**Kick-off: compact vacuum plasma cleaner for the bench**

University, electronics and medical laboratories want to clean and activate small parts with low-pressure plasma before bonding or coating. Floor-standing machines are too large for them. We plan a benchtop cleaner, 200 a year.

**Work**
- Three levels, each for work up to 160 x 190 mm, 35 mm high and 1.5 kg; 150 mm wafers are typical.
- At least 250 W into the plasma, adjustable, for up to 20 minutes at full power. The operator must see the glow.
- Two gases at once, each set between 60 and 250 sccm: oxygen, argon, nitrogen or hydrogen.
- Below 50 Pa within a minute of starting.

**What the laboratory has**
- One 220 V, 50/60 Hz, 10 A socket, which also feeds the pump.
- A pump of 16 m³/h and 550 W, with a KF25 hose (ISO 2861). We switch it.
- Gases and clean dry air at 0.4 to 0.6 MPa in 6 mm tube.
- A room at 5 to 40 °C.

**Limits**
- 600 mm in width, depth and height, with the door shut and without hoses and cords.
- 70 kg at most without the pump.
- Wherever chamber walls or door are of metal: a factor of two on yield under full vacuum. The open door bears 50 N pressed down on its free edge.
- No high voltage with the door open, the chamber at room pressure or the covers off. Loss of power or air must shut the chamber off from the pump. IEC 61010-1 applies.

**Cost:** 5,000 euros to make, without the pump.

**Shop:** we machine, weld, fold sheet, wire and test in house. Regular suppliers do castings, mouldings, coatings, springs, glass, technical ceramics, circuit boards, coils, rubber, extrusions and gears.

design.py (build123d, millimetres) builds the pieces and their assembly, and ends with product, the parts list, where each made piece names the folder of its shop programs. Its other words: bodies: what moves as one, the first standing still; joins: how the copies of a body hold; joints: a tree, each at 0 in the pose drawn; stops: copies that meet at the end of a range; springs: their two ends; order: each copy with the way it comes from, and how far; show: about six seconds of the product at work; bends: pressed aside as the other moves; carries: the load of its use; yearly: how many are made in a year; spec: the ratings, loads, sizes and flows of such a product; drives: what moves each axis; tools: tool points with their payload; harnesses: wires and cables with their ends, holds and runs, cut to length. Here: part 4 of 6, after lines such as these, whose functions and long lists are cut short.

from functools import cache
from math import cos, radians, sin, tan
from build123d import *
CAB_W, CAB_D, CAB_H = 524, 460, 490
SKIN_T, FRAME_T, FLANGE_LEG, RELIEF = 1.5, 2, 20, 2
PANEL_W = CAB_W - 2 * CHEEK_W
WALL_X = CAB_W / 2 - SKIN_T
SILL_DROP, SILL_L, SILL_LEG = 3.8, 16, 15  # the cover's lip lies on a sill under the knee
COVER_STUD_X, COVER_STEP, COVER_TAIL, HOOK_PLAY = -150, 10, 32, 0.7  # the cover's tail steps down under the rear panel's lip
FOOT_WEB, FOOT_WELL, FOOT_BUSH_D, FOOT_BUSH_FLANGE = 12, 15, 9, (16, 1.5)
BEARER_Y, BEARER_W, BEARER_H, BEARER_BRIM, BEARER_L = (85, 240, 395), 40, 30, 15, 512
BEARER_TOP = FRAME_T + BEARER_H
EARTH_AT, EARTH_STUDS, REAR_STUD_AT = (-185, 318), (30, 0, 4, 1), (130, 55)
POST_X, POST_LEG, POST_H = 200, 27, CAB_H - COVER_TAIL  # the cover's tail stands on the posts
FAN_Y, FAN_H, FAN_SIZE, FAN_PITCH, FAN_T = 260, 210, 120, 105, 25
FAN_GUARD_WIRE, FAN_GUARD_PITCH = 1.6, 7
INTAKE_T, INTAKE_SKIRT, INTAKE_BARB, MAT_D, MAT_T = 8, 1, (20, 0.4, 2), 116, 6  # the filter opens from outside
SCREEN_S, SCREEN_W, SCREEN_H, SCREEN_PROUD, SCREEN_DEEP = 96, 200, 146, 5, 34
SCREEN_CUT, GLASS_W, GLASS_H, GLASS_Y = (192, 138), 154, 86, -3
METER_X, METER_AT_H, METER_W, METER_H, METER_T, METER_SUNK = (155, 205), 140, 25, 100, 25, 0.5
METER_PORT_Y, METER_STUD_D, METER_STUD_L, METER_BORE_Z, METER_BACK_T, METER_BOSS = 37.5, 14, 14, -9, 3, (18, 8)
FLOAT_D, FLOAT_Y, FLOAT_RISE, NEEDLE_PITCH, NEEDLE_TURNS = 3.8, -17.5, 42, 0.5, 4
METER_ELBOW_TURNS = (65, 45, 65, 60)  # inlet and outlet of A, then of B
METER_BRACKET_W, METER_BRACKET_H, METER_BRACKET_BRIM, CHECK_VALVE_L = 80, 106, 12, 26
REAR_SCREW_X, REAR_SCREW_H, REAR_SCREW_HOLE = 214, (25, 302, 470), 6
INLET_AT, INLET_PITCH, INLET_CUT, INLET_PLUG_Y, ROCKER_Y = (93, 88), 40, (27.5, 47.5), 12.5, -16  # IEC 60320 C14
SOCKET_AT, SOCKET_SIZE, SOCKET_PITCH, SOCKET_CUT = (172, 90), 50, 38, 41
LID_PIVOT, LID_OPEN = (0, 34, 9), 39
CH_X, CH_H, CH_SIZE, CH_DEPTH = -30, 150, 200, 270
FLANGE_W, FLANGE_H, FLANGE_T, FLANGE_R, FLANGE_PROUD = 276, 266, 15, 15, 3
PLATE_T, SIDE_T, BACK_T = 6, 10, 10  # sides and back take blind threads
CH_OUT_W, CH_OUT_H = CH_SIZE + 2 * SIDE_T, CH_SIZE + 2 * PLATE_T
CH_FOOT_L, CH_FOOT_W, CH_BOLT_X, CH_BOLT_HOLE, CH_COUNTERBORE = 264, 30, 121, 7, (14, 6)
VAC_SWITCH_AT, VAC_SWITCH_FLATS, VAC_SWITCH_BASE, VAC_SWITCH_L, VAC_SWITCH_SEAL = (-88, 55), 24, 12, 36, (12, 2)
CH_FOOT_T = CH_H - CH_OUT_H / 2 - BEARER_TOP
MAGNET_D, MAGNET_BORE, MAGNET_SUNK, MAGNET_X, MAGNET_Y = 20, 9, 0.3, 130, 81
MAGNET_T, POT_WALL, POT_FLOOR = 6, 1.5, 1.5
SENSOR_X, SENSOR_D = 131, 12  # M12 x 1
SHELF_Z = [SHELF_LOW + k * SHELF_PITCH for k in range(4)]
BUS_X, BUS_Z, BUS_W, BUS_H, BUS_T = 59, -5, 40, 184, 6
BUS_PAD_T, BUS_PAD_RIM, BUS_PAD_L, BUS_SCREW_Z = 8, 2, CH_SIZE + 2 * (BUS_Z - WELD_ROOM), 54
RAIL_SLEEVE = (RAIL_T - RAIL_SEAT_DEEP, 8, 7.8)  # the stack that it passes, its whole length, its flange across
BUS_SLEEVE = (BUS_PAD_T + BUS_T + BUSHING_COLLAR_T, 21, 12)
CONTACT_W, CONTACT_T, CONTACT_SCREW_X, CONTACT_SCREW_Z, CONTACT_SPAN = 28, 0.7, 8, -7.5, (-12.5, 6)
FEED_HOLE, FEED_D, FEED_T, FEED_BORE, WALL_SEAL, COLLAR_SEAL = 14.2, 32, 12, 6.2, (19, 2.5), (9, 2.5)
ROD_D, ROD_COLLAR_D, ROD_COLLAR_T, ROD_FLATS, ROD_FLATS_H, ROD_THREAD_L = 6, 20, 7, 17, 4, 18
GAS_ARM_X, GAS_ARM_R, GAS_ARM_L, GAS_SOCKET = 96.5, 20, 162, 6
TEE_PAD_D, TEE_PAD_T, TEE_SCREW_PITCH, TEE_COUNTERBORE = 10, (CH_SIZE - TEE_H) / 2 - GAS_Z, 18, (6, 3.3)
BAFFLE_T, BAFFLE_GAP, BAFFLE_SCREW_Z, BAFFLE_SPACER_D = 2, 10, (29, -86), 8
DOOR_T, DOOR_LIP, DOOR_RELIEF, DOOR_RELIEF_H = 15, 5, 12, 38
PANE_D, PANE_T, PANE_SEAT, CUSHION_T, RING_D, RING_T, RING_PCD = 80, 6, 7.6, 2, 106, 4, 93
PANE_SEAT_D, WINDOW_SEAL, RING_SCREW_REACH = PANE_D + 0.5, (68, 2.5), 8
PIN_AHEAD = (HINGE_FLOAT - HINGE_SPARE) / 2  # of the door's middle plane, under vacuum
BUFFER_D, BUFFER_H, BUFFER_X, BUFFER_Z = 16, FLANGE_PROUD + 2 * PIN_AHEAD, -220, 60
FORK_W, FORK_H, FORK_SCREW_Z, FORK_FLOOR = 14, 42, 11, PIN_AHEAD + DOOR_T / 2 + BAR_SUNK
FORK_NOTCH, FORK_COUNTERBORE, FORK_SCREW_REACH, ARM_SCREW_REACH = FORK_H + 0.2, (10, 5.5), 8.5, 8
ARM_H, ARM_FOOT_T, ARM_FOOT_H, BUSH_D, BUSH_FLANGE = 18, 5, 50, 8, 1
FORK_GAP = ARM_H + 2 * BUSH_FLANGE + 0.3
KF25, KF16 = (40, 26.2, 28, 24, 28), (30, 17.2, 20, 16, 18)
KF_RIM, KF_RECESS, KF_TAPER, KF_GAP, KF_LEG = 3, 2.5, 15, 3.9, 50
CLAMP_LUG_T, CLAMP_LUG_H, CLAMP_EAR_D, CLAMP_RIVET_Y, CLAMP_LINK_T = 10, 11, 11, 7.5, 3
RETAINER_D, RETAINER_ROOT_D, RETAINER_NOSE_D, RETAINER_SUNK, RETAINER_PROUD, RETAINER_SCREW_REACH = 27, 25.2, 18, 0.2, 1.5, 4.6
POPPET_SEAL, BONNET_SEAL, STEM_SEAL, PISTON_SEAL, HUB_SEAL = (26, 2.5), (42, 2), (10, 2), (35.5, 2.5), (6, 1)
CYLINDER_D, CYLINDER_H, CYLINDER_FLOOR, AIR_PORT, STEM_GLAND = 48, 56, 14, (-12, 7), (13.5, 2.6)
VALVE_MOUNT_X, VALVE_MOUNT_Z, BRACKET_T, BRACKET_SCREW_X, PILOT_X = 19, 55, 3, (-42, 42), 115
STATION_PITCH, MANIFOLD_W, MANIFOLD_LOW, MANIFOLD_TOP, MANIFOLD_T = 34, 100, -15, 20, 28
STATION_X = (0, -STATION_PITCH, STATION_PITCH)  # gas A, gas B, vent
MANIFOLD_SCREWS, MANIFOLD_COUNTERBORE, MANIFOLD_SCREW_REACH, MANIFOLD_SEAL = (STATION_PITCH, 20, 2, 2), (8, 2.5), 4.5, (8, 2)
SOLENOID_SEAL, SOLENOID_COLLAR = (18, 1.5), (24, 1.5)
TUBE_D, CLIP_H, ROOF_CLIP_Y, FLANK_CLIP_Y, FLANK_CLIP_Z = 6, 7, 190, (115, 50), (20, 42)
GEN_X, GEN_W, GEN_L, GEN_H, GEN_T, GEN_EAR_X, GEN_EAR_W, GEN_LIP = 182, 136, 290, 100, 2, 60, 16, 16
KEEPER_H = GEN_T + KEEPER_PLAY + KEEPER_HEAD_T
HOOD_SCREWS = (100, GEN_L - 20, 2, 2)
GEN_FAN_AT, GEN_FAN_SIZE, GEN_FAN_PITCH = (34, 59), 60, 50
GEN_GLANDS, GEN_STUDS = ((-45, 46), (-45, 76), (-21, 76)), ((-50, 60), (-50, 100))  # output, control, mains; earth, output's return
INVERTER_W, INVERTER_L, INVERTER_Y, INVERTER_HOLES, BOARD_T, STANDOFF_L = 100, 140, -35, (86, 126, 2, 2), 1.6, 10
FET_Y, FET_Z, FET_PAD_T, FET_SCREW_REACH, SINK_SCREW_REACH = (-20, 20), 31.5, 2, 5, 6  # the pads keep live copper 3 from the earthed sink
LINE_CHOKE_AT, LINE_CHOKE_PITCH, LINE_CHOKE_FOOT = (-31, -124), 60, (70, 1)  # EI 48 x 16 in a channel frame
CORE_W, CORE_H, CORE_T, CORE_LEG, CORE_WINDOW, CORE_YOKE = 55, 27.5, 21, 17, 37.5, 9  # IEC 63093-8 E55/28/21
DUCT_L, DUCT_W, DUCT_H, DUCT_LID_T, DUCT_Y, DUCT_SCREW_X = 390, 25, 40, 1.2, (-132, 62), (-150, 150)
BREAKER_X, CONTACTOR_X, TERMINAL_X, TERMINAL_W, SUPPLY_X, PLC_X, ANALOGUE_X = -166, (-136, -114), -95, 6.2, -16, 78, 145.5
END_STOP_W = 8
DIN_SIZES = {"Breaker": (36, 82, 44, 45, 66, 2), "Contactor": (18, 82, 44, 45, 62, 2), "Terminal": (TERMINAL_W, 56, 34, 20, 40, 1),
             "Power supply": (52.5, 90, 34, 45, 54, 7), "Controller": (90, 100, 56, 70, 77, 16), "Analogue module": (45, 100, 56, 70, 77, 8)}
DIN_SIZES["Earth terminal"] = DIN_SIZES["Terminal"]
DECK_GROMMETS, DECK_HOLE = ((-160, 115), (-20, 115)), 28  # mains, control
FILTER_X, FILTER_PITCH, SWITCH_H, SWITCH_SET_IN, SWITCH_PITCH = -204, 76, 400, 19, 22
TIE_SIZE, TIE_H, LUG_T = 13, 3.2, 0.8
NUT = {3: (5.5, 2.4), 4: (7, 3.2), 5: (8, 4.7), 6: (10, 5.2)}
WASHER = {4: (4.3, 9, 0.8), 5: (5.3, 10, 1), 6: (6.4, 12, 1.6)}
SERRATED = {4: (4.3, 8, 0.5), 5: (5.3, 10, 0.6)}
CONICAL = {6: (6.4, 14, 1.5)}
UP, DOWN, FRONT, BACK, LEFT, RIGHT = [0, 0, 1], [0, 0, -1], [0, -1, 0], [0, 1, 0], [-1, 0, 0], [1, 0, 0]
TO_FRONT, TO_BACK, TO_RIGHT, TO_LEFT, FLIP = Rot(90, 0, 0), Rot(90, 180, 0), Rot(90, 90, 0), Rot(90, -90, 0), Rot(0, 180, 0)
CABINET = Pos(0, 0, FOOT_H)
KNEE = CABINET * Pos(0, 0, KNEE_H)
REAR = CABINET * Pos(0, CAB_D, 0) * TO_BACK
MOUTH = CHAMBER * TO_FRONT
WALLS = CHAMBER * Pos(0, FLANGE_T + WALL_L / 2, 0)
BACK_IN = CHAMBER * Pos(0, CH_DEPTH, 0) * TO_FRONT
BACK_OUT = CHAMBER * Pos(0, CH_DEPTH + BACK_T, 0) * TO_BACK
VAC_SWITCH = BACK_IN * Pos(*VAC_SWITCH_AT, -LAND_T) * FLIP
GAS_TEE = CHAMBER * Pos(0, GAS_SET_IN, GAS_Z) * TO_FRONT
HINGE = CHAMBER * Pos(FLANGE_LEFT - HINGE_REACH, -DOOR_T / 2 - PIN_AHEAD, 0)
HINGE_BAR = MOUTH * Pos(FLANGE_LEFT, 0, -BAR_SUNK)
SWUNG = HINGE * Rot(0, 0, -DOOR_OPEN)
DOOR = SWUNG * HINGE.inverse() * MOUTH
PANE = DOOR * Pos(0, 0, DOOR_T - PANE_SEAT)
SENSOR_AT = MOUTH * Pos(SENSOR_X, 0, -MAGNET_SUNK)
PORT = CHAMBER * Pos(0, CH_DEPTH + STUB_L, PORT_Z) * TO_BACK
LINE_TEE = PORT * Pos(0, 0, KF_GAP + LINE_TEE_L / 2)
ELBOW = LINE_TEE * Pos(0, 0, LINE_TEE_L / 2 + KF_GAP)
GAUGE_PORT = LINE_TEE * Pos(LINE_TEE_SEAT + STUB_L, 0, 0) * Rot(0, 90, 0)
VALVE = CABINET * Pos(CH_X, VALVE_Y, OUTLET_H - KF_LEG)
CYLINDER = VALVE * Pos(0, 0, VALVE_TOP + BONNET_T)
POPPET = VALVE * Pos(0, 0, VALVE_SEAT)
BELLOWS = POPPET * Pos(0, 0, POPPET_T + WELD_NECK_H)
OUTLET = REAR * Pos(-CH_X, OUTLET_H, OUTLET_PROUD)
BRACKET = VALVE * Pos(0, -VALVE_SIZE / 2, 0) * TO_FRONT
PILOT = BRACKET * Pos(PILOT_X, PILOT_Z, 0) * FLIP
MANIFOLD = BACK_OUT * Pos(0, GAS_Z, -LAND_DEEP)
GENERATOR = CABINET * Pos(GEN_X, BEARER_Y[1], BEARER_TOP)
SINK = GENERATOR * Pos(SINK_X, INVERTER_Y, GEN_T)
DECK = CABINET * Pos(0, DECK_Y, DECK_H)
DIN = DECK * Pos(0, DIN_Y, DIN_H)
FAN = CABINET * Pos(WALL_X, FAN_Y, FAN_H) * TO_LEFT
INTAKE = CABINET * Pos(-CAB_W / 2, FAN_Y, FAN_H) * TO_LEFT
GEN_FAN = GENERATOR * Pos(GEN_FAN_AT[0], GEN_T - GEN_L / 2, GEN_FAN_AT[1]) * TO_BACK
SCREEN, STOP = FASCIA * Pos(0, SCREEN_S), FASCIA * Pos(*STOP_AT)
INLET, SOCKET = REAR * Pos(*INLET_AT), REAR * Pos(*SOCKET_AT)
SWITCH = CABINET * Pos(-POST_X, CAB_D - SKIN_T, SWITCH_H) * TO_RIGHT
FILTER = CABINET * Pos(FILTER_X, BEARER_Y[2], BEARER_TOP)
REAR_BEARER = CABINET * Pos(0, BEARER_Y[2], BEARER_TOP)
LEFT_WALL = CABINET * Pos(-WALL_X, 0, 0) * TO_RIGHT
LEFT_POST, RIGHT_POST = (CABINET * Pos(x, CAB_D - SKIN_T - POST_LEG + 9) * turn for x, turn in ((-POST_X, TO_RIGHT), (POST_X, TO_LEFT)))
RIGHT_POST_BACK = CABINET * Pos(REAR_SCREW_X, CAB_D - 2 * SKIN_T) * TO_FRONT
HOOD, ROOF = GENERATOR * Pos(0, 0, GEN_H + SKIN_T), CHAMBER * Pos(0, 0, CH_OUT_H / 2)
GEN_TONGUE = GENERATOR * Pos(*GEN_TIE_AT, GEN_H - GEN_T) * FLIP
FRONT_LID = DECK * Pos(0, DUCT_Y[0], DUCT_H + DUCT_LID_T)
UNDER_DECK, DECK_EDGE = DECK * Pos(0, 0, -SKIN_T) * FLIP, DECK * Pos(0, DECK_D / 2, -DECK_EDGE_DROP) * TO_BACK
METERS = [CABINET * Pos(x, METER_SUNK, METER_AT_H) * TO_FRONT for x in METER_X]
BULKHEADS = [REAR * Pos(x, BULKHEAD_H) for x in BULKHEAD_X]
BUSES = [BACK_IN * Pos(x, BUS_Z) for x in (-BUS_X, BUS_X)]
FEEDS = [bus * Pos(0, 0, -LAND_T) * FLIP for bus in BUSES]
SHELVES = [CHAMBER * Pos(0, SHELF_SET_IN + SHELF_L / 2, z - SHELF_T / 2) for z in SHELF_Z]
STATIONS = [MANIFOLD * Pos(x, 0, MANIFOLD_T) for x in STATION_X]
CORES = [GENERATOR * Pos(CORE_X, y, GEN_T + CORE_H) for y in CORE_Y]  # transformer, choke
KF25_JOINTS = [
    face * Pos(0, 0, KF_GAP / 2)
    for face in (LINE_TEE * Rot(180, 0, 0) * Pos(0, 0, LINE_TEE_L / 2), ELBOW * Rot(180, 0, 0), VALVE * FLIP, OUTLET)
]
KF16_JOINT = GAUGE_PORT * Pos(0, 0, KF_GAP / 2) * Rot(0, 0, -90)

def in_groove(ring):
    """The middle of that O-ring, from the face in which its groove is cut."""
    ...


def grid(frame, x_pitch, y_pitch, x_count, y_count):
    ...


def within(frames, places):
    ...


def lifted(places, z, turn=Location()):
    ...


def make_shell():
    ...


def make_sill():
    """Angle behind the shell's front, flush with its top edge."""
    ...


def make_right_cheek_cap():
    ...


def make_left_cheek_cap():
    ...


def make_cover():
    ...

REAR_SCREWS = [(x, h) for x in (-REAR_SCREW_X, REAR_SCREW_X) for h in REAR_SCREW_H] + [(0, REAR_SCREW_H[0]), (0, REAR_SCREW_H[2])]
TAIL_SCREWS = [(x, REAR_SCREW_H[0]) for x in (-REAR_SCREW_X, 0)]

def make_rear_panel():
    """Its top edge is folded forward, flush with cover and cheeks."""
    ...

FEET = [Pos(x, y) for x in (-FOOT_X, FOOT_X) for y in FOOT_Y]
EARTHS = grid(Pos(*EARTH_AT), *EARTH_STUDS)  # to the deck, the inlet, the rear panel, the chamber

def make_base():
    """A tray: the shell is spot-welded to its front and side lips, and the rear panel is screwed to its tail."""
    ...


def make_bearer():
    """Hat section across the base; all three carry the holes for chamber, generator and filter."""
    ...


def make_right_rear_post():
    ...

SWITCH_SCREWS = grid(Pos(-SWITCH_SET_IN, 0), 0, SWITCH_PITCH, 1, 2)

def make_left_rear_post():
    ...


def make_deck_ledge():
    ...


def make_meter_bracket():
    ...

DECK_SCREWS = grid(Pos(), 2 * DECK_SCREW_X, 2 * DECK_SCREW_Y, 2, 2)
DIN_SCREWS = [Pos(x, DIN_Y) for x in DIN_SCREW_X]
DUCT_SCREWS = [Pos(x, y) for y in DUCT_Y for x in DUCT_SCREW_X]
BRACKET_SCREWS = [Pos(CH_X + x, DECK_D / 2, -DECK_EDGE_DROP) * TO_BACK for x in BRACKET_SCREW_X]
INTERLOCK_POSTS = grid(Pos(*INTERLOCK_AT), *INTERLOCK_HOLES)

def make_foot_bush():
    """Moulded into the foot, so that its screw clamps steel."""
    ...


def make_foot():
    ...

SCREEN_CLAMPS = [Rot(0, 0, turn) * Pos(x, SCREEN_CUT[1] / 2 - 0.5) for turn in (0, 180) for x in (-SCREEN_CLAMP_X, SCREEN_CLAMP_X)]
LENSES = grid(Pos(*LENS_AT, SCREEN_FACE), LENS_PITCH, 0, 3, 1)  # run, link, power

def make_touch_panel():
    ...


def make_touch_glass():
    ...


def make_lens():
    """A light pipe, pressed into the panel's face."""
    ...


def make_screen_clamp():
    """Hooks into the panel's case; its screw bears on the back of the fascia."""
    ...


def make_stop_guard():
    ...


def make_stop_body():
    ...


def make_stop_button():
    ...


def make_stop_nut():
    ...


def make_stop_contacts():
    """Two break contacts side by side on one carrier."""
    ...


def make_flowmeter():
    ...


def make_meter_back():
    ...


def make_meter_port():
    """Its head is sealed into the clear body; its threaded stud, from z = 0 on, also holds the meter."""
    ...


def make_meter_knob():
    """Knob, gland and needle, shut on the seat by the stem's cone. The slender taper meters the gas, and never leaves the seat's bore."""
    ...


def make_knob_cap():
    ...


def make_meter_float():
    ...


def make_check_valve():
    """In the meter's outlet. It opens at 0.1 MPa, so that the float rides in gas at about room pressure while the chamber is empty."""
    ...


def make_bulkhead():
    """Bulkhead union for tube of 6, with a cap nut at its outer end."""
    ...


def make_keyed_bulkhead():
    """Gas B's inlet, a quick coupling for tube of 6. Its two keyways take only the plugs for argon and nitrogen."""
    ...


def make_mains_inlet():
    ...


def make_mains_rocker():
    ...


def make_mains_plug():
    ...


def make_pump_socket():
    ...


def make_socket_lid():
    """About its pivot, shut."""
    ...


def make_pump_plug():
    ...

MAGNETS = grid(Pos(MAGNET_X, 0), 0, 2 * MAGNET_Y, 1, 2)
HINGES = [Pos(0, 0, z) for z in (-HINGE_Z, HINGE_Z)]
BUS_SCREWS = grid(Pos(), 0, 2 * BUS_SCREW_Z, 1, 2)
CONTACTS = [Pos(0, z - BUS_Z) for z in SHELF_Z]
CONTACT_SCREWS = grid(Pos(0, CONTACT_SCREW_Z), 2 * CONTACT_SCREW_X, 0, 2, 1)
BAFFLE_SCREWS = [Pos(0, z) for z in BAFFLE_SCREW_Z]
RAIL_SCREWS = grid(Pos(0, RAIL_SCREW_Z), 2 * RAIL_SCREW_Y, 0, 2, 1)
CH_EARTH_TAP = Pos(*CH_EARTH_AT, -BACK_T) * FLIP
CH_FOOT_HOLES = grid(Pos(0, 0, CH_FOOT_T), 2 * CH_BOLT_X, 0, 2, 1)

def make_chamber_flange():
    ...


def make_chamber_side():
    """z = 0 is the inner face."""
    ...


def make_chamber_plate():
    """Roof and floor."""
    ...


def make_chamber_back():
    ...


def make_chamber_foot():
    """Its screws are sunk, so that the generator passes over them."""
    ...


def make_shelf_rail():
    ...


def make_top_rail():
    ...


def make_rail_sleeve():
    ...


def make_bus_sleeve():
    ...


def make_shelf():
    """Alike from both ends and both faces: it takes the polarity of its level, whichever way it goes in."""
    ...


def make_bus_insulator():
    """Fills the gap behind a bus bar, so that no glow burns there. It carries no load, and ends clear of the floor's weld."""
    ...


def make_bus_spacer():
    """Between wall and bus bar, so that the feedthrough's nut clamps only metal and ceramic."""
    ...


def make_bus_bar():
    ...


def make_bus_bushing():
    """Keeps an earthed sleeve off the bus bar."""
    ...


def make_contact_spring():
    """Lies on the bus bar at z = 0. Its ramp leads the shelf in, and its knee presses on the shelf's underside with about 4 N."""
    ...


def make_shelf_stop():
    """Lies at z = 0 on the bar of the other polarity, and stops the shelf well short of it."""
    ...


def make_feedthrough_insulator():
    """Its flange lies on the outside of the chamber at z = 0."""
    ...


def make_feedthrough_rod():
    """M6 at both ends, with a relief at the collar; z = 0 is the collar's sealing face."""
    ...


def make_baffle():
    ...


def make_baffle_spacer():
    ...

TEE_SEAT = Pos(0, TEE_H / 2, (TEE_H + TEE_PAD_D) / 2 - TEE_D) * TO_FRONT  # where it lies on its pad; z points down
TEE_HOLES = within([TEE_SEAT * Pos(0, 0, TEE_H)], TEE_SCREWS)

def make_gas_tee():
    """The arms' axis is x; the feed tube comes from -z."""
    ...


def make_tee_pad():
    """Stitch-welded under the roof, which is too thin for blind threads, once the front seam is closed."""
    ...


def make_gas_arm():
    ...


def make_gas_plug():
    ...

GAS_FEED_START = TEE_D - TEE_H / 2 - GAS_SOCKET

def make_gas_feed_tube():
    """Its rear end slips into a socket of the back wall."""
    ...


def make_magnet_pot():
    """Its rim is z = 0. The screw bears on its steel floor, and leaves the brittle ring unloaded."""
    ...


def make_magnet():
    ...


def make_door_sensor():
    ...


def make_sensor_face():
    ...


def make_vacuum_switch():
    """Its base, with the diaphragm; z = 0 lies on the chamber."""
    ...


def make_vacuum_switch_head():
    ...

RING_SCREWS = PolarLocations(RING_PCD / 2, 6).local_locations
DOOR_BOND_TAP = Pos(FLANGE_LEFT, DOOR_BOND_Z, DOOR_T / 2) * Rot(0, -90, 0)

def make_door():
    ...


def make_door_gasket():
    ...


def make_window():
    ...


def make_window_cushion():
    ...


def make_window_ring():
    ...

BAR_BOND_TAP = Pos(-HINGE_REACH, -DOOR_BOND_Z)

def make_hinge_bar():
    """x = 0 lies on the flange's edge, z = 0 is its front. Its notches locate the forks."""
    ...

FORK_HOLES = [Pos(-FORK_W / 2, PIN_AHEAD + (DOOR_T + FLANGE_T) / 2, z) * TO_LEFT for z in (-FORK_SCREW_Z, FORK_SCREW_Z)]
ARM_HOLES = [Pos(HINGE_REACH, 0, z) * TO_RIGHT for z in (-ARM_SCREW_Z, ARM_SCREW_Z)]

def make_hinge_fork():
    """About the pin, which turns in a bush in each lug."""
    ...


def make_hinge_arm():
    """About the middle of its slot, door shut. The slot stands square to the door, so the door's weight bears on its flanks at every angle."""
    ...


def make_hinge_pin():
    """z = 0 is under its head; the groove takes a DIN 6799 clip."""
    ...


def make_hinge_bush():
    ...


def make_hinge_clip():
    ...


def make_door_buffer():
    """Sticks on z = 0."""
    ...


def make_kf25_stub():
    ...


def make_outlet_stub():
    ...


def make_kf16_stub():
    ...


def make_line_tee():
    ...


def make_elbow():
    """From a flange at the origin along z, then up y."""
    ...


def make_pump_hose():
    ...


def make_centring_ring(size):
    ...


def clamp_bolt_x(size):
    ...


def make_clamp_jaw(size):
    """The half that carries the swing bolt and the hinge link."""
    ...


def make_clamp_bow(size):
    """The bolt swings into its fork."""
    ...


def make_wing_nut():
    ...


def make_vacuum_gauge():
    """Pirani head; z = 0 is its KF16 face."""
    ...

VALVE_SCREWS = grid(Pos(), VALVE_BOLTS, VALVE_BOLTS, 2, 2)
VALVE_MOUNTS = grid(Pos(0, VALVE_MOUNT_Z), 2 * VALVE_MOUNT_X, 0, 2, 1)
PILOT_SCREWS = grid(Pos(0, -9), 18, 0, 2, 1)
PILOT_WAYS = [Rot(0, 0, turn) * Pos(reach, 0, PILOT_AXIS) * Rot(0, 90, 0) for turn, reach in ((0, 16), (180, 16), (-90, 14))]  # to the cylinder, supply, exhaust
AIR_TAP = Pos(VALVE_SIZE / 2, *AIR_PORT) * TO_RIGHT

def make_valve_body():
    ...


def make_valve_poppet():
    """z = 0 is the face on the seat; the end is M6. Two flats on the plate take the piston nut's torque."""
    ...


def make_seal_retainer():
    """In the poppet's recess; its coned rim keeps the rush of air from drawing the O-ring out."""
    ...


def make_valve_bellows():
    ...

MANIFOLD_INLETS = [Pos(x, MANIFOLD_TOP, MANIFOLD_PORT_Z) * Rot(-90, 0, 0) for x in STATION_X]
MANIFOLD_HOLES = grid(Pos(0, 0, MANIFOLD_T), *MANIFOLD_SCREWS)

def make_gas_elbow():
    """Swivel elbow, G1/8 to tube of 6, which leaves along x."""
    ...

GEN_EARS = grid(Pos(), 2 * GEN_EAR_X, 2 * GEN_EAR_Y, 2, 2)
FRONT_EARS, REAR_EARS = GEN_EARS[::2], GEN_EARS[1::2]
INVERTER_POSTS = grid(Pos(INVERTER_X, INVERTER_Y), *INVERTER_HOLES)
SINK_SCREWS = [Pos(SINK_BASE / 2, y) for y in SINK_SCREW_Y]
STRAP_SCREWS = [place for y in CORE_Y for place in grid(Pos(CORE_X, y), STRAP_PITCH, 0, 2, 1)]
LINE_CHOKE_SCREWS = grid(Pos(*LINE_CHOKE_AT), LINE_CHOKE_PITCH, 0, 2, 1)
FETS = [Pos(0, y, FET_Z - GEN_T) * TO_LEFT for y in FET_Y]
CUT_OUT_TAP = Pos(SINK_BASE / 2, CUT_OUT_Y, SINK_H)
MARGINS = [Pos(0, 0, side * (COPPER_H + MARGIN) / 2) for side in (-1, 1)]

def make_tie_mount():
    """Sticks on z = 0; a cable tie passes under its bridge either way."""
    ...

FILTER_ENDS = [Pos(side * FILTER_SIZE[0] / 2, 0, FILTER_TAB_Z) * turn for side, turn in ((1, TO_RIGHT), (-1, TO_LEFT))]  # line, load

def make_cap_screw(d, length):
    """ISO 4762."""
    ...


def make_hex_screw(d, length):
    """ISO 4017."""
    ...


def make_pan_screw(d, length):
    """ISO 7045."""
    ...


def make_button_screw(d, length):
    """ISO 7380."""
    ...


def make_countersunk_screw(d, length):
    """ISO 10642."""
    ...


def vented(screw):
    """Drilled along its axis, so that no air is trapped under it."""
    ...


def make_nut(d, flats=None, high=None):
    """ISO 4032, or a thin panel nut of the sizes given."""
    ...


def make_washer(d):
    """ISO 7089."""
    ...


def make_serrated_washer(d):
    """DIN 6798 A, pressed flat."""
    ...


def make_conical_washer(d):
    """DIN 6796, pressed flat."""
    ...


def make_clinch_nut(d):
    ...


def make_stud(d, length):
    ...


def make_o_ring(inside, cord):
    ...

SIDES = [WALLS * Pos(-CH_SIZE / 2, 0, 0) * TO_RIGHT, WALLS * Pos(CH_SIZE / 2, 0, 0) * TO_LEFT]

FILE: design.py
RAILS = [Pos(0, z) for z in SHELF_Z]
BEARERS = [CABINET * Pos(0, y, FRAME_T) for y in BEARER_Y]
CH_FEET = [CABINET * Pos(CH_X, y, BEARER_TOP) for y in BEARER_Y[:2]]
CH_BOLTS = within(CH_FEET, CH_FOOT_HOLES)
FORKS, ARMS = within([HINGE], HINGES), within([SWUNG * Pos(0, PIN_AHEAD)], HINGES)
DOOR_BONDS = [HINGE_BAR * BAR_BOND_TAP, DOOR * DOOR_BOND_TAP]
DOOR_LUGS = lifted(DOOR_BONDS, SERRATED[4][2])
BUS_FACES = lifted(BUSES, BUS_PAD_T + BUS_T)
# Each level has one spring, on the live and the earthed bar in turn, and a stop on the other bar.
LEVEL_SPRINGS, LEVEL_STOPS = ([BUS_FACES[(k + first) % 2] * place for k, place in enumerate(CONTACTS)] for first in (1, 0))
METER_PORTS = within(METERS, grid(Pos(0, 0, -METER_T) * FLIP, 0, 2 * METER_PORT_Y, 1, 2))
REAR_FIXINGS = [REAR * Pos(*at) for at in REAR_SCREWS]
INLET_SCREWS, SOCKET_SCREWS = grid(INLET, INLET_PITCH, 0, 2, 1), grid(SOCKET, SOCKET_PITCH, SOCKET_PITCH, 2, 2)
FAN_STUDS, GEN_FAN_SCREWS = grid(FAN, FAN_PITCH, FAN_PITCH, 2, 2), grid(GEN_FAN, GEN_FAN_PITCH, GEN_FAN_PITCH, 2, 2)
FILTER_SCREWS, INTAKE_SCREWS = grid(FILTER, FILTER_PITCH, 0, 2, 1), grid(INTAKE, FAN_PITCH, FAN_PITCH, 2, 2)
*PILOT_PORTS, PILOT_EXHAUST = within([PILOT], PILOT_WAYS)
CYLINDER_PORT, STATION_PORTS = CYLINDER * AIR_TAP, within([MANIFOLD], MANIFOLD_INLETS)
COVER_STUD = CABINET * Pos(COVER_STUD_X, CAB_D - SKIN_T, REAR_SCREW_H[2]) * TO_FRONT
LID = SOCKET * Pos(*LID_PIVOT) * Rot(-LID_OPEN, 0, 0)
ROCKER = INLET * Pos(0, ROCKER_Y, 1)
CUT_OUT = SINK * CUT_OUT_TAP
REAR_STUD = REAR * Pos(*REAR_STUD_AT, -SKIN_T) * FLIP
CHAMBER_EARTH = BACK_IN * CH_EARTH_TAP
CHAMBER_FLANK = SIDES[1] * Pos(0, 0, -SIDE_T) * FLIP
BOND_STUDS = [COVER_STUD * Pos(0, 0, SKIN_T), REAR_STUD, *[GENERATOR * Pos(*at, GEN_T) for at in GEN_STUDS]]
# On each stud a serrated washer bites into the sheet under the first nut; the lug lies between that and a second.
EARTH_LUGS = lifted(within([CABINET], EARTHS), FRAME_T + SERRATED[5][2] + NUT[5][1])
BOND_LUGS = lifted(BOND_STUDS, SERRATED[4][2] + NUT[4][1])
CHAMBER_LUG = CHAMBER_EARTH * Pos(0, 0, SERRATED[4][2])
ROD_ENDS = lifted(FEEDS, FEED_T + ROD_COLLAR_T + WASHER[6][2] + NUT[6][1])


def mounts(copy, face, along, *spots):
    return [(copy, face * Pos(*spot), along) for spot in spots]


# The tie mounts of each harness, in their order along it
TIES = {
    "Inlet": mounts("Bearer-3", REAR_BEARER, LEFT, (-125, -5)),
    "Mains feed": mounts("Shell-1", LEFT_WALL, UP, (395, 110), (395, 225)),
    "Pump feed": mounts("Deck-1", DECK, BACK, (-215, -90), (-215, 30), (-215, 150)) + mounts("Left rear post-1", LEFT_POST, DOWN, (0, 240), (0, 170)),
    "Generator feed": mounts("Deck-1", DECK, BACK, (215, -90), (215, 30), (215, 150)) + mounts("Right rear post-1", RIGHT_POST_BACK, DOWN, (0, 200)),
    "Rear panel bond": mounts("Bearer-3", REAR_BEARER, BACK, (-75, 0)),
    "Cover bond": mounts("Deck-1", DECK, BACK, (-120, 125)) + mounts("Left rear post-1", LEFT_POST, UP, (0, 350), (0, 440)),
    "Output": mounts("Bearer-3", REAR_BEARER, FRONT, (85, -5))
    + mounts("Chamber back-1", BACK_OUT, UP, (-95, -60)) + mounts("Chamber back-1", BACK_OUT, LEFT, (-20, 40)),
    "Primary": mounts("Core strap-2", CORES[1] * Pos(0, 0, CORE_H + SKIN_T), BACK, (-18, 0)),
    "Generator control tail": mounts("Generator tray-1", GEN_TONGUE, BACK, (0, 0)),
    "Generator control": mounts("Right rear post-1", RIGHT_POST, UP, (0, 200)) + mounts("Deck-1", DECK_EDGE, DOWN, (-200, 0)),
    "Cabinet fan": mounts("Deck-1", DECK_EDGE, DOWN, (-180, 0)),
    "Stop button": mounts("Deck-1", DECK, BACK, (185, -75), (180, 15)),
    "Panel switch": mounts("Deck-1", DECK, RIGHT, (-165, 150), (-70, 150), (15, 150)),
    "Door sensor": mounts("Chamber side-2", CHAMBER_FLANK, BACK, (-15, 50), (100, 75)) + mounts("Deck-1", UNDER_DECK, BACK, (-85, 75))
    + mounts("Deck-1", UNDER_DECK, LEFT, (-40, 115)) + mounts("Deck-1", DECK, RIGHT, (15, 134)),
    "Gauge": mounts("Shell-1", LEFT_WALL, UP, (338, 190)) + mounts("Deck-1", UNDER_DECK, RIGHT, (185, 80), (95, 90)),
    "Screen power": mounts("Duct lid-1", FRONT_LID, LEFT, (90, 4)),
    "Screen data": mounts("Duct lid-1", FRONT_LID, LEFT, (-50, -4)),
}
TIE_MOUNTS = [(name, *mount) for name, row in TIES.items() for mount in row]
# The clips of each hose, likewise
CLIPS = {
    **{f"Gas {gas} supply": mounts("Chamber side-2", CHAMBER_FLANK * Rot(0, 0, 90), BACK, *[(z, -y) for y in FLANK_CLIP_Y])
       for gas, z in zip("AB", FLANK_CLIP_Z)},
    "Gas A metered": mounts("Chamber plate-2", ROOF, BACK, (-STATION_X[0], ROOF_CLIP_Y)),
    "Gas B metered": mounts("Chamber plate-2", ROOF, BACK, (-STATION_X[1], ROOF_CLIP_Y)),
}
CLIP_MOUNTS = [(name, *mount) for name, row in CLIPS.items() for mount in row]

PLACES = {
    "Bearer": BEARERS,
    "Deck ledge": [DECK * Rot(0, 0, turn) * Pos(WALL_X, 0, -SKIN_T) for turn in (0, 180)],
    "Foot": within([CABINET], FEET),
    "Foot washer": lifted(within([CABINET], FEET), -FOOT_WEB, FLIP),
    "Foot screw": lifted(within([CABINET], FEET), -FOOT_WEB - WASHER[6][2], FLIP),
    "Foot nut": lifted(within([CABINET], FEET), FRAME_T),
    "Earth stud": within([CABINET], EARTHS),
    "Earth washer": lifted(within([CABINET], EARTHS), FRAME_T),
    "Earth nut": lifted(EARTH_LUGS, -NUT[5][1]) + lifted(EARTH_LUGS, LUG_T),
    "Bond washer": [*BOND_STUDS, *lifted(FILTER_SCREWS, 1), CHAMBER_EARTH],
    "Cover earth nut": lifted(BOND_LUGS[:1], -NUT[4][1]) + lifted(BOND_LUGS[:1], LUG_T),
    "Bond nut": lifted(BOND_LUGS[1:], -NUT[4][1]) + lifted(BOND_LUGS[1:], LUG_T),
    "Tie mount": [place for _, _, place, _ in TIE_MOUNTS],
    "Chamber nut": lifted(CH_BOLTS, -CH_FOOT_T - FRAME_T, FLIP),
    "Bearer nut": lifted(within([GENERATOR], GEN_EARS) + FILTER_SCREWS, -FRAME_T, FLIP),
    "Ledge nut": lifted(within([DECK], DECK_SCREWS), -SKIN_T - FRAME_T, FLIP),
    "Rear nut": [place * Pos(0, 0, -SKIN_T - (FRAME_T if at in TAIL_SCREWS else SKIN_T)) * FLIP for place, at in zip(REAR_FIXINGS, REAR_SCREWS)],
    "Rear screw": REAR_FIXINGS,
    "Screen clamp": within([SCREEN], SCREEN_CLAMPS),
    "Screen screw": within(within([SCREEN], SCREEN_CLAMPS), [Pos(0, 5, -SKIN_T - 25) * FLIP]),
    "Flowmeter": METERS,
    "Meter back": METERS,
    "Meter port": METER_PORTS,
    "Meter knob": within(METERS, [Pos(0, -METER_PORT_Y)]),
    "Knob cap": within(METERS, [Pos(0, -METER_PORT_Y, 24)]),
    "Meter float": within(METERS, [Pos(0, FLOAT_Y, METER_BORE_Z)]),
    "Meter nut": lifted(METER_PORTS, SKIN_T),
    "Check valve": lifted(METER_PORTS[1::2], METER_STUD_L),
    "Meter elbow": [place * Pos(0, 0, METER_STUD_L + k % 2 * CHECK_VALVE_L) * Rot(0, 0, METER_ELBOW_TURNS[k]) for k, place in enumerate(METER_PORTS)],
    "Bulkhead": BULKHEADS[::2],  # gas A, dry air
    "Keyed bulkhead": BULKHEADS[1:2],  # gas B
    "Bulkhead nut": lifted(BULKHEADS, -SKIN_T, FLIP),
    "Panel nut": lifted(INLET_SCREWS + SOCKET_SCREWS, -SKIN_T, FLIP),
    "Panel screw": lifted(INLET_SCREWS, 3) + lifted(SOCKET_SCREWS, 2.5),
    "Chamber side": SIDES,
    "Chamber plate": [WALLS * Pos(0, 0, z) for z in (-CH_OUT_H / 2, CH_SIZE / 2)],
    "Chamber foot": CH_FEET,
    "Chamber washer": lifted(CH_BOLTS, -CH_COUNTERBORE[1]),
    "Chamber screw": lifted(CH_BOLTS, WASHER[6][2] - CH_COUNTERBORE[1]),
    "Shelf rail": within(SIDES, RAILS[:3]),
    "Top rail": within(SIDES, RAILS[3:]),
    "Rail sleeve": within(within(SIDES, RAILS), RAIL_SCREWS) + within(LEVEL_STOPS, CONTACT_SCREWS),
    "Shelf": SHELVES,
    "Bus insulator": BUSES,
    "Bus spacer": BUSES,
    "Bus bar": lifted(BUSES, BUS_PAD_T),
    "Bus bushing": within(BUS_FACES, BUS_SCREWS),
    "Bus sleeve": within(BUSES, BUS_SCREWS),
    "Bus screw": lifted(within(BUSES, BUS_SCREWS), BUS_SLEEVE[1]),
    "Contact spring": LEVEL_SPRINGS,
    "Contact screw": lifted(within(LEVEL_SPRINGS, CONTACT_SCREWS), CONTACT_T),
    "Shelf stop": LEVEL_STOPS,
    "Feedthrough insulator": FEEDS,
    "Feedthrough rod": lifted(FEEDS, FEED_T),
    "Wall seal": within(FEEDS, [FLIP * in_groove(WALL_SEAL)]),
    "Collar seal": lifted(FEEDS, FEED_T, in_groove(COLLAR_SEAL)),
    "Rod washer": BUS_FACES + lifted(FEEDS, FEED_T + ROD_COLLAR_T),
    "Rod spring washer": lifted(BUS_FACES, WASHER[6][2]),
    "Rod nut": lifted(BUS_FACES, WASHER[6][2] + CONICAL[6][2]) + lifted(ROD_ENDS, -NUT[6][1]) + lifted(ROD_ENDS, LUG_T),
    "Baffle spacer": within([BACK_IN], BAFFLE_SCREWS),
    "Baffle screw": lifted(within([BACK_IN], BAFFLE_SCREWS), BAFFLE_GAP + BAFFLE_T),
    "Gas arm": [GAS_TEE, GAS_TEE * FLIP],
    "Gas plug": within([GAS_TEE, GAS_TEE * FLIP], [Pos(GAS_ARM_X, -GAS_ARM_L) * Rot(-90, 0, 0)]),
    "Tee screw": lifted(within([GAS_TEE], TEE_HOLES), -TEE_COUNTERBORE[1]),
    "Magnet": lifted(within([MOUTH], MAGNETS), -MAGNET_SUNK),
    "Door magnet": lifted(within([DOOR], MAGNETS), MAGNET_SUNK, FLIP),
    "Ring screw": lifted(within([DOOR], RING_SCREWS), DOOR_T + RING_T),
    "Hinge fork": FORKS,
    "Fork screw": lifted(within(FORKS, FORK_HOLES), -FORK_COUNTERBORE[1]),
    "Hinge arm": ARMS,
    "Arm washer": lifted(within(ARMS, ARM_HOLES), -ARM_FOOT_T, FLIP),
    "Arm screw": lifted(within(ARMS, ARM_HOLES), -ARM_FOOT_T - WASHER[5][2], FLIP),
    "Hinge bush": within(FORKS, [Pos(0, 0, FORK_GAP / 2) * FLIP, Pos(0, 0, -FORK_GAP / 2)]),
    "Hinge pin": lifted(FORKS, FORK_H / 2),
    "Hinge clip": lifted(FORKS, -FORK_H / 2 - 0.85, Rot(0, 0, 90)),
    "Door buffer": grid(CABINET * Pos(BUFFER_X, 0, CH_H) * TO_BACK, 0, 2 * BUFFER_Z, 1, 2),
    "Door bond washer": DOOR_BONDS,
    "Door bond screw": lifted(DOOR_LUGS, LUG_T),
    "KF25 ring": KF25_JOINTS,
    "Wing nut": within(KF25_JOINTS, [Pos(clamp_bolt_x(KF25), -CLAMP_LUG_H) * TO_FRONT])
    + [KF16_JOINT * Pos(clamp_bolt_x(KF16), -CLAMP_LUG_H) * TO_FRONT * Rot(0, 0, 90)],
    "Valve screw": lifted(within([CYLINDER], VALVE_SCREWS), CYLINDER_FLOOR),
    "Valve mount screw": lifted(within([BRACKET], VALVE_MOUNTS), BRACKET_T),
    "Bracket screw": lifted(within([DECK], BRACKET_SCREWS), BRACKET_T),
    "Pilot screw": lifted(within([PILOT], PILOT_SCREWS), 22),
    "Air fitting": [Plane(port.position, DOWN, Plane(port).z_dir).location for port in (CYLINDER_PORT, *PILOT_PORTS)],
    "Manifold seal": lifted(STATIONS[::2], -MANIFOLD_T, FLIP * in_groove(MANIFOLD_SEAL)),
    "Manifold screw": lifted(within([MANIFOLD], MANIFOLD_HOLES), -MANIFOLD_COUNTERBORE[1]),
    "Solenoid": STATIONS,
    "Solenoid seal": within(STATIONS, [in_groove(SOLENOID_SEAL)]),
    "Manifold elbow": lifted(STATION_PORTS[:2], 0, Rot(0, 0, 90)),
    "Tube clip": [place for _, _, place, _ in CLIP_MOUNTS],
    "Generator screw": lifted(within([GENERATOR], REAR_EARS), GEN_T),
    "Generator keeper": within([GENERATOR], FRONT_EARS),
    "Keeper screw": lifted(within([GENERATOR], FRONT_EARS), KEEPER_H),
    "Tray nut": lifted(within([GENERATOR], STRAP_SCREWS + LINE_CHOKE_SCREWS), 0, FLIP) + grid(GENERATOR * Pos(0, 0, GEN_H - GEN_T) * FLIP, *HOOD_SCREWS),
    "Hood screw": grid(HOOD, *HOOD_SCREWS),
    "Standoff": within([GENERATOR], INVERTER_POSTS) + lifted(within([DECK], INTERLOCK_POSTS), -SKIN_T),
    "Sink screw": lifted(within([SINK], SINK_SCREWS), -GEN_T, FLIP),
    "Transistor pad": within([SINK], FETS),
    "Core half": within(CORES, [FLIP, Pos()])[:3],
    "Bobbin": CORES,
    "Primary margin": within(CORES, MARGINS),
    "Secondary margin": within(CORES[:1], MARGINS),
    "Core strap": lifted(CORES, -CORE_H),
    "Strap screw": lifted(within([GENERATOR], STRAP_SCREWS), GEN_T + SKIN_T),
    "Choke screw": lifted(within([GENERATOR], LINE_CHOKE_SCREWS), GEN_T + LINE_CHOKE_FOOT[1]),
    "Tray gland": [GENERATOR * Pos(x, GEN_L / 2, z) * TO_BACK for x, z in GEN_GLANDS],
    "Tray stud": [GENERATOR * Pos(*at) for at in GEN_STUDS],
    "Fan stud": lifted(FAN_STUDS, -SKIN_T),
    "Fan screw": lifted(GEN_FAN_SCREWS, -GEN_T, FLIP),
    "Fan nut": lifted(FAN_STUDS, FAN_T + FAN_GUARD_WIRE) + lifted(GEN_FAN_SCREWS, FAN_T),
    "Intake screw": lifted(INTAKE_SCREWS, MAT_T),
    "Intake nut": lifted(INTAKE_SCREWS, -SKIN_T, FLIP),
    "Deck screw": within([DECK], DECK_SCREWS),
    "Deck nut": lifted(within([DECK], DIN_SCREWS + DUCT_SCREWS), -SKIN_T, FLIP),
    "Bracket nut": lifted(within([DECK], BRACKET_SCREWS), -SKIN_T, FLIP),
    "Deck grommet": [DECK * Pos(*at) for at in DECK_GROMMETS],
    "Mounting screw": lifted(within([DECK], DIN_SCREWS), 1) + lifted(within([DECK], DUCT_SCREWS), 1.5),
    "Wire duct": [DECK * Pos(0, y) for y in DUCT_Y],
    "Breaker": [DIN * Pos(BREAKER_X, 0)],
    "Power supply": [DIN * Pos(SUPPLY_X, 0)],
    "Controller": [DIN * Pos(PLC_X, 0)],
    "Analogue module": [DIN * Pos(ANALOGUE_X, 0)],
    "Contactor": [DIN * Pos(x, 0) for x in CONTACTOR_X],  # pump, generator
    "Terminal": [DIN * Pos(TERMINAL_X + k * TERMINAL_W, 0) for k in range(4)],  # two live, two neutral
    "Earth terminal": [DIN * Pos(TERMINAL_X + k * TERMINAL_W, 0) for k in range(4, 6)],
    "Terminal bridge": [DIN * Pos(TERMINAL_X + k * TERMINAL_W, 0, DIN_SIZES["Terminal"][4]) for k in (0.5, 2.5)],
    "End stop": [DIN * Pos(x + side * (DIN_SIZES[unit][0] + END_STOP_W) / 2, 0)
                 for unit, x, side in (("Breaker", BREAKER_X, -1), ("Terminal", TERMINAL_X + 5 * TERMINAL_W, 1), ("Analogue module", ANALOGUE_X, 1))],
    "Filter screw": lifted(FILTER_SCREWS, 1 + SERRATED[4][2]),
    "Filter terminals": within([FILTER], FILTER_ENDS),
    "Switch nut": lifted(within([SWITCH], SWITCH_SCREWS), -SKIN_T, FLIP),
    "Switch screw": lifted(within([SWITCH], SWITCH_SCREWS), 10),
}
PLACES |= {
    "Foot bush": PLACES["Foot"],
    "Rail screw": lifted(PLACES["Rail sleeve"], RAIL_SLEEVE[1]),
    "Magnet pot": PLACES["Magnet"],
    "Door magnet pot": PLACES["Door magnet"],
    "Magnet screw": lifted(PLACES["Magnet"] + PLACES["Door magnet"], POT_FLOOR - MAGNET_T),
    "KF25 seal": KF25_JOINTS,
    "KF25 jaw": KF25_JOINTS,
    "KF25 bow": KF25_JOINTS,
    "Plunger": STATIONS,
    "Board screw": lifted(PLACES["Standoff"], STANDOFF_L + BOARD_T),
    "Transistor": lifted(PLACES["Transistor pad"], FET_PAD_T),
    "Transistor screw": lifted(PLACES["Transistor pad"], FET_PAD_T + 5),
    "Duct lid": lifted(PLACES["Wire duct"], DUCT_H),
    "Gland nut": lifted(PLACES["Tray gland"], -GEN_T, FLIP),
}


def copies(name, piece):
    return [place * piece for place in PLACES[name]]


if __name__ == "__main__":
    assembly = Compound(children=[
        CABINET * make_base(),  # Base-1
        CABINET * make_shell(),  # Shell-1
        KNEE * Pos(0, SKIN_T, -SILL_DROP) * make_sill(),  # Sill-1
        KNEE * Pos(PANEL_W / 2, 0) * make_right_cheek_cap(),  # Right cheek cap-1
        KNEE * Pos(-PANEL_W / 2, 0) * make_left_cheek_cap(),  # Left cheek cap-1
        *copies("Bearer", make_bearer()),  # Bearer
        CABINET * Pos(POST_X, CAB_D - SKIN_T) * make_right_rear_post(),  # Right rear post-1
        CABINET * Pos(-POST_X, CAB_D - SKIN_T) * make_left_rear_post(),  # Left rear post-1
        *copies("Deck ledge", make_deck_ledge()),  # Deck ledge
        CABINET * Pos(sum(METER_X) / 2, SKIN_T, METER_AT_H) * make_meter_bracket(),  # Meter bracket-1
        *copies("Foot", make_foot()),  # Foot
        *copies("Foot bush", make_foot_bush()),  # Foot bush
        *copies("Foot washer", make_washer(6)),  # Foot washer
        *copies("Foot screw", make_cap_screw(6, 20)),  # Foot screw
        *copies("Foot nut", make_clinch_nut(6)),  # Foot nut
        *copies("Chamber nut", make_clinch_nut(6)),  # Chamber nut
        *copies("Bearer nut", make_clinch_nut(4)),  # Bearer nut
        *copies("Ledge nut", make_clinch_nut(4)),  # Ledge nut
        *copies("Rear nut", make_clinch_nut(5)),  # Rear nut
        *copies("Earth stud", make_stud(5, 16)),  # Earth stud
        *copies("Earth washer", make_serrated_washer(5)),  # Earth washer
        *copies("Bond washer", make_serrated_washer(4)),  # Bond washer
        *copies("Earth nut", make_nut(5)),  # Earth nut
        *copies("Bond nut", make_nut(4)),  # Bond nut
        *copies("Tie mount", make_tie_mount()),  # Tie mount

        KNEE * make_cover(),  # Cover-1
        COVER_STUD * make_stud(4, 12),  # Cover earth stud-1
        *copies("Cover earth nut", make_nut(4)),  # Cover earth nut
        SCREEN * make_touch_panel(),  # Touch panel-1
        SCREEN * Pos(0, GLASS_Y, SCREEN_PROUD - 2) * make_touch_glass(),  # Touch glass-1
        SCREEN * LENSES[0] * make_lens(),  # Run lens-1
        SCREEN * LENSES[1] * make_lens(),  # Link lens-1
        SCREEN * LENSES[2] * make_lens(),  # Power lens-1
        *copies("Screen clamp", make_screen_clamp()),  # Screen clamp
        *copies("Screen screw", make_pan_screw(4, 25)),  # Screen screw
        STOP * make_stop_guard(),  # Stop guard-1
        STOP * make_stop_body(),  # Stop body-1
        STOP * make_stop_button(),  # Stop button-1
        STOP * make_stop_contacts(),  # Stop contacts-1
        STOP * Pos(0, 0, -SKIN_T) * make_stop_nut(),  # Stop nut-1
        *copies("Flowmeter", make_flowmeter()),  # Flowmeter
        *copies("Meter back", make_meter_back()),  # Meter back
        *copies("Meter port", make_meter_port()),  # Meter port
        *copies("Meter knob", make_meter_knob()),  # Meter knob
        *copies("Knob cap", make_knob_cap()),  # Knob cap
        *copies("Meter float", make_meter_float()),  # Meter float
        *copies("Meter nut", make_nut(METER_STUD_D, 18, 4)),  # Meter nut
        *copies("Check valve", make_check_valve()),  # Check valve
        *copies("Meter elbow", make_gas_elbow()),  # Meter elbow

        REAR * make_rear_panel(),  # Rear panel-1
        *copies("Rear screw", make_pan_screw(5, 10)),  # Rear screw
        REAR_STUD * make_stud(4, 10),  # Rear earth stud-1
        *copies("Keyed bulkhead", make_keyed_bulkhead()),  # Keyed bulkhead
        *copies("Bulkhead", make_bulkhead()),  # Bulkhead
        *copies("Bulkhead nut", make_nut(12, 15, 4)),  # Bulkhead nut
        *copies("Panel nut", make_clinch_nut(3)),  # Panel nut
        *copies("Panel screw", make_pan_screw(3, 8)),  # Panel screw
        INLET * make_mains_inlet(),  # Mains inlet-1
        ROCKER * make_mains_rocker(),  # Mains rocker-1
        INLET * Pos(0, INLET_PLUG_Y, 3) * make_mains_plug(),  # Mains plug-1
        SOCKET * make_pump_socket(),  # Pump socket-1
        LID * make_socket_lid(),  # Socket lid-1
        SOCKET * Pos(0, 0, 6) * make_pump_plug(),  # Pump plug-1

        MOUTH * make_chamber_flange(),  # Chamber flange-1
        *copies("Chamber side", make_chamber_side()),  # Chamber side
        *copies("Chamber plate", make_chamber_plate()),  # Chamber plate
        BACK_IN * make_chamber_back(),  # Chamber back-1
        *copies("Chamber foot", make_chamber_foot()),  # Chamber foot
        PORT * make_kf25_stub(),  # KF25 stub-1
        *copies("Chamber washer", make_washer(6)),  # Chamber washer
        *copies("Chamber screw", make_cap_screw(6, 16)),  # Chamber screw
        CHAMBER_LUG * Pos(0, 0, LUG_T) * make_pan_screw(4, 6),  # Chamber earth screw-1
        *copies("Shelf rail", make_shelf_rail()),  # Shelf rail
        *copies("Top rail", make_top_rail()),  # Top rail
        *copies("Rail sleeve", make_rail_sleeve()),  # Rail sleeve
        *copies("Rail screw", vented(make_cap_screw(4, 12))),  # Rail screw
        *copies("Shelf", make_shelf()),  # Shelf
        *copies("Bus insulator", make_bus_insulator()),  # Bus insulator
        *copies("Bus spacer", make_bus_spacer()),  # Bus spacer
        *copies("Bus bar", make_bus_bar()),  # Bus bar
        *copies("Bus bushing", make_bus_bushing()),  # Bus bushing
        *copies("Bus sleeve", make_bus_sleeve()),  # Bus sleeve
        *copies("Bus screw", vented(make_cap_screw(4, 25))),  # Bus screw
        *copies("Contact spring", make_contact_spring()),  # Contact spring
        *copies("Contact screw", make_pan_screw(4, 6)),  # Contact screw
        *copies("Shelf stop", make_shelf_stop()),  # Shelf stop
        *copies("Feedthrough insulator", make_feedthrough_insulator()),  # Feedthrough insulator
        *copies("Feedthrough rod", make_feedthrough_rod()),  # Feedthrough rod
        *copies("Wall seal", make_o_ring(*WALL_SEAL)),  # Wall seal
        *copies("Collar seal", make_o_ring(*COLLAR_SEAL)),  # Collar seal
        *copies("Rod washer", make_washer(6)),  # Rod washer
        *copies("Rod spring washer", make_conical_washer(6)),  # Rod spring washer
        *copies("Rod nut", make_nut(6)),  # Rod nut
        BACK_IN * Pos(0, 0, BAFFLE_GAP) * make_baffle(),  # Baffle-1
        *copies("Baffle spacer", make_baffle_spacer()),  # Baffle spacer
        *copies("Baffle screw", vented(make_cap_screw(4, 16))),  # Baffle screw
        GAS_TEE * make_gas_tee(),  # Gas tee-1
        *copies("Gas arm", make_gas_arm()),  # Gas arm
        *copies("Gas plug", make_gas_plug()),  # Gas plug
        GAS_TEE * Pos(0, 0, -GAS_FEED_START) * FLIP * make_gas_feed_tube(),  # Gas feed tube-1
        GAS_TEE * TEE_SEAT * make_tee_pad(),  # Tee pad-1
        *copies("Tee screw", vented(make_cap_screw(3, 10))),  # Tee screw
        *copies("Magnet pot", make_magnet_pot()),  # Magnet pot
        *copies("Magnet", make_magnet()),  # Magnet
        *copies("Door magnet pot", make_magnet_pot()),  # Door magnet pot
        *copies("Door magnet", make_magnet()),  # Door magnet
        *copies("Magnet screw", make_button_screw(4, 6)),  # Magnet screw
        SENSOR_AT * make_door_sensor(),  # Door sensor-1
        SENSOR_AT * make_sensor_face(),  # Sensor face-1
        MOUTH * Pos(SENSOR_X, 0, -FLANGE_T) * FLIP * make_nut(12, 15, 4),  # Sensor nut-1
        VAC_SWITCH * make_vacuum_switch(),  # Vacuum switch-1
        VAC_SWITCH * make_vacuum_switch_head(),  # Vacuum switch head-1
        VAC_SWITCH * FLIP * in_groove(VAC_SWITCH_SEAL) * make_o_ring(*VAC_SWITCH_SEAL),  # Vacuum switch seal-1

        DOOR * make_door(),  # Door-1
        DOOR * make_door_gasket(),  # Door gasket-1
        PANE * in_groove(WINDOW_SEAL) * make_o_ring(*WINDOW_SEAL),  # Window seal-1
        PANE * make_window(),  # Window-1
        PANE * Pos(0, 0, PANE_T) * make_window_cushion(),  # Window cushion-1
        DOOR * Pos(0, 0, DOOR_T) * make_window_ring(),  # Window ring-1
        *copies("Ring screw", make_countersunk_screw(4, 12)),  # Ring screw
        HINGE_BAR * make_hinge_bar(),  # Hinge bar-1
        *copies("Hinge fork", make_hinge_fork()),  # Hinge fork
        *copies("Fork screw", make_cap_screw(5, 30)),  # Fork screw
        *copies("Hinge arm", make_hinge_arm()),  # Hinge arm
        *copies("Arm washer", make_washer(5)),  # Arm washer
        *copies("Arm screw", make_hex_screw(5, 14)),  # Arm screw
        *copies("Hinge bush", make_hinge_bush()),  # Hinge bush
        *copies("Hinge pin", make_hinge_pin()),  # Hinge pin
        *copies("Hinge clip", make_hinge_clip()),  # Hinge clip
        *copies("Door buffer", make_door_buffer()),  # Door buffer
        *copies("Door bond washer", make_serrated_washer(4)),  # Door bond washer
        *copies("Door bond screw", make_pan_screw(4, 8)),  # Door bond screw

        LINE_TEE * make_line_tee(),  # Line tee-1
        GAUGE_PORT * make_kf16_stub(),  # KF16 stub-1
        GAUGE_PORT * Pos(0, 0, KF_GAP) * FLIP * make_vacuum_gauge(),  # Vacuum gauge-1
        ELBOW * make_elbow(),  # Elbow-1
        OUTLET * Pos(0, 0, KF_GAP) * make_pump_hose(),  # Pump hose-1
        *copies("KF25 ring", make_centring_ring(KF25)),  # KF25 ring
        *copies("KF25 seal", make_o_ring(28, 5)),  # KF25 seal
        *copies("KF25 jaw", make_clamp_jaw(KF25)),  # KF25 jaw
        *copies("KF25 bow", make_clamp_bow(KF25)),  # KF25 bow
        KF16_JOINT * make_centring_ring(KF16),  # KF16 ring-1
        KF16_JOINT * make_o_ring(18, 5),  # KF16 seal-1
        KF16_JOINT * make_clamp_jaw(KF16),  # KF16 jaw-1
        KF16_JOINT * make_clamp_bow(KF16),  # KF16 bow-1
        *copies("Wing nut", make_wing_nut()),  # Wing nut
        VALVE * make_valve_body(),  # Valve body-1
        OUTLET * make_outlet_stub(),  # Outlet stub-1
        POPPET * make_valve_poppet(),  # Valve poppet-1
        POPPET * FLIP * in_groove(POPPET_SEAL) * make_o_ring(*POPPET_SEAL),  # Poppet seal-1
        POPPET * make_seal_retainer(),  # Seal retainer-1
        POPPET * Pos(0, 0, -RETAINER_PROUD) * FLIP * vented(make_countersunk_screw(4, 8)),  # Retainer screw-1
        BELLOWS * make_valve_bellows(),  # Valve bellows-1
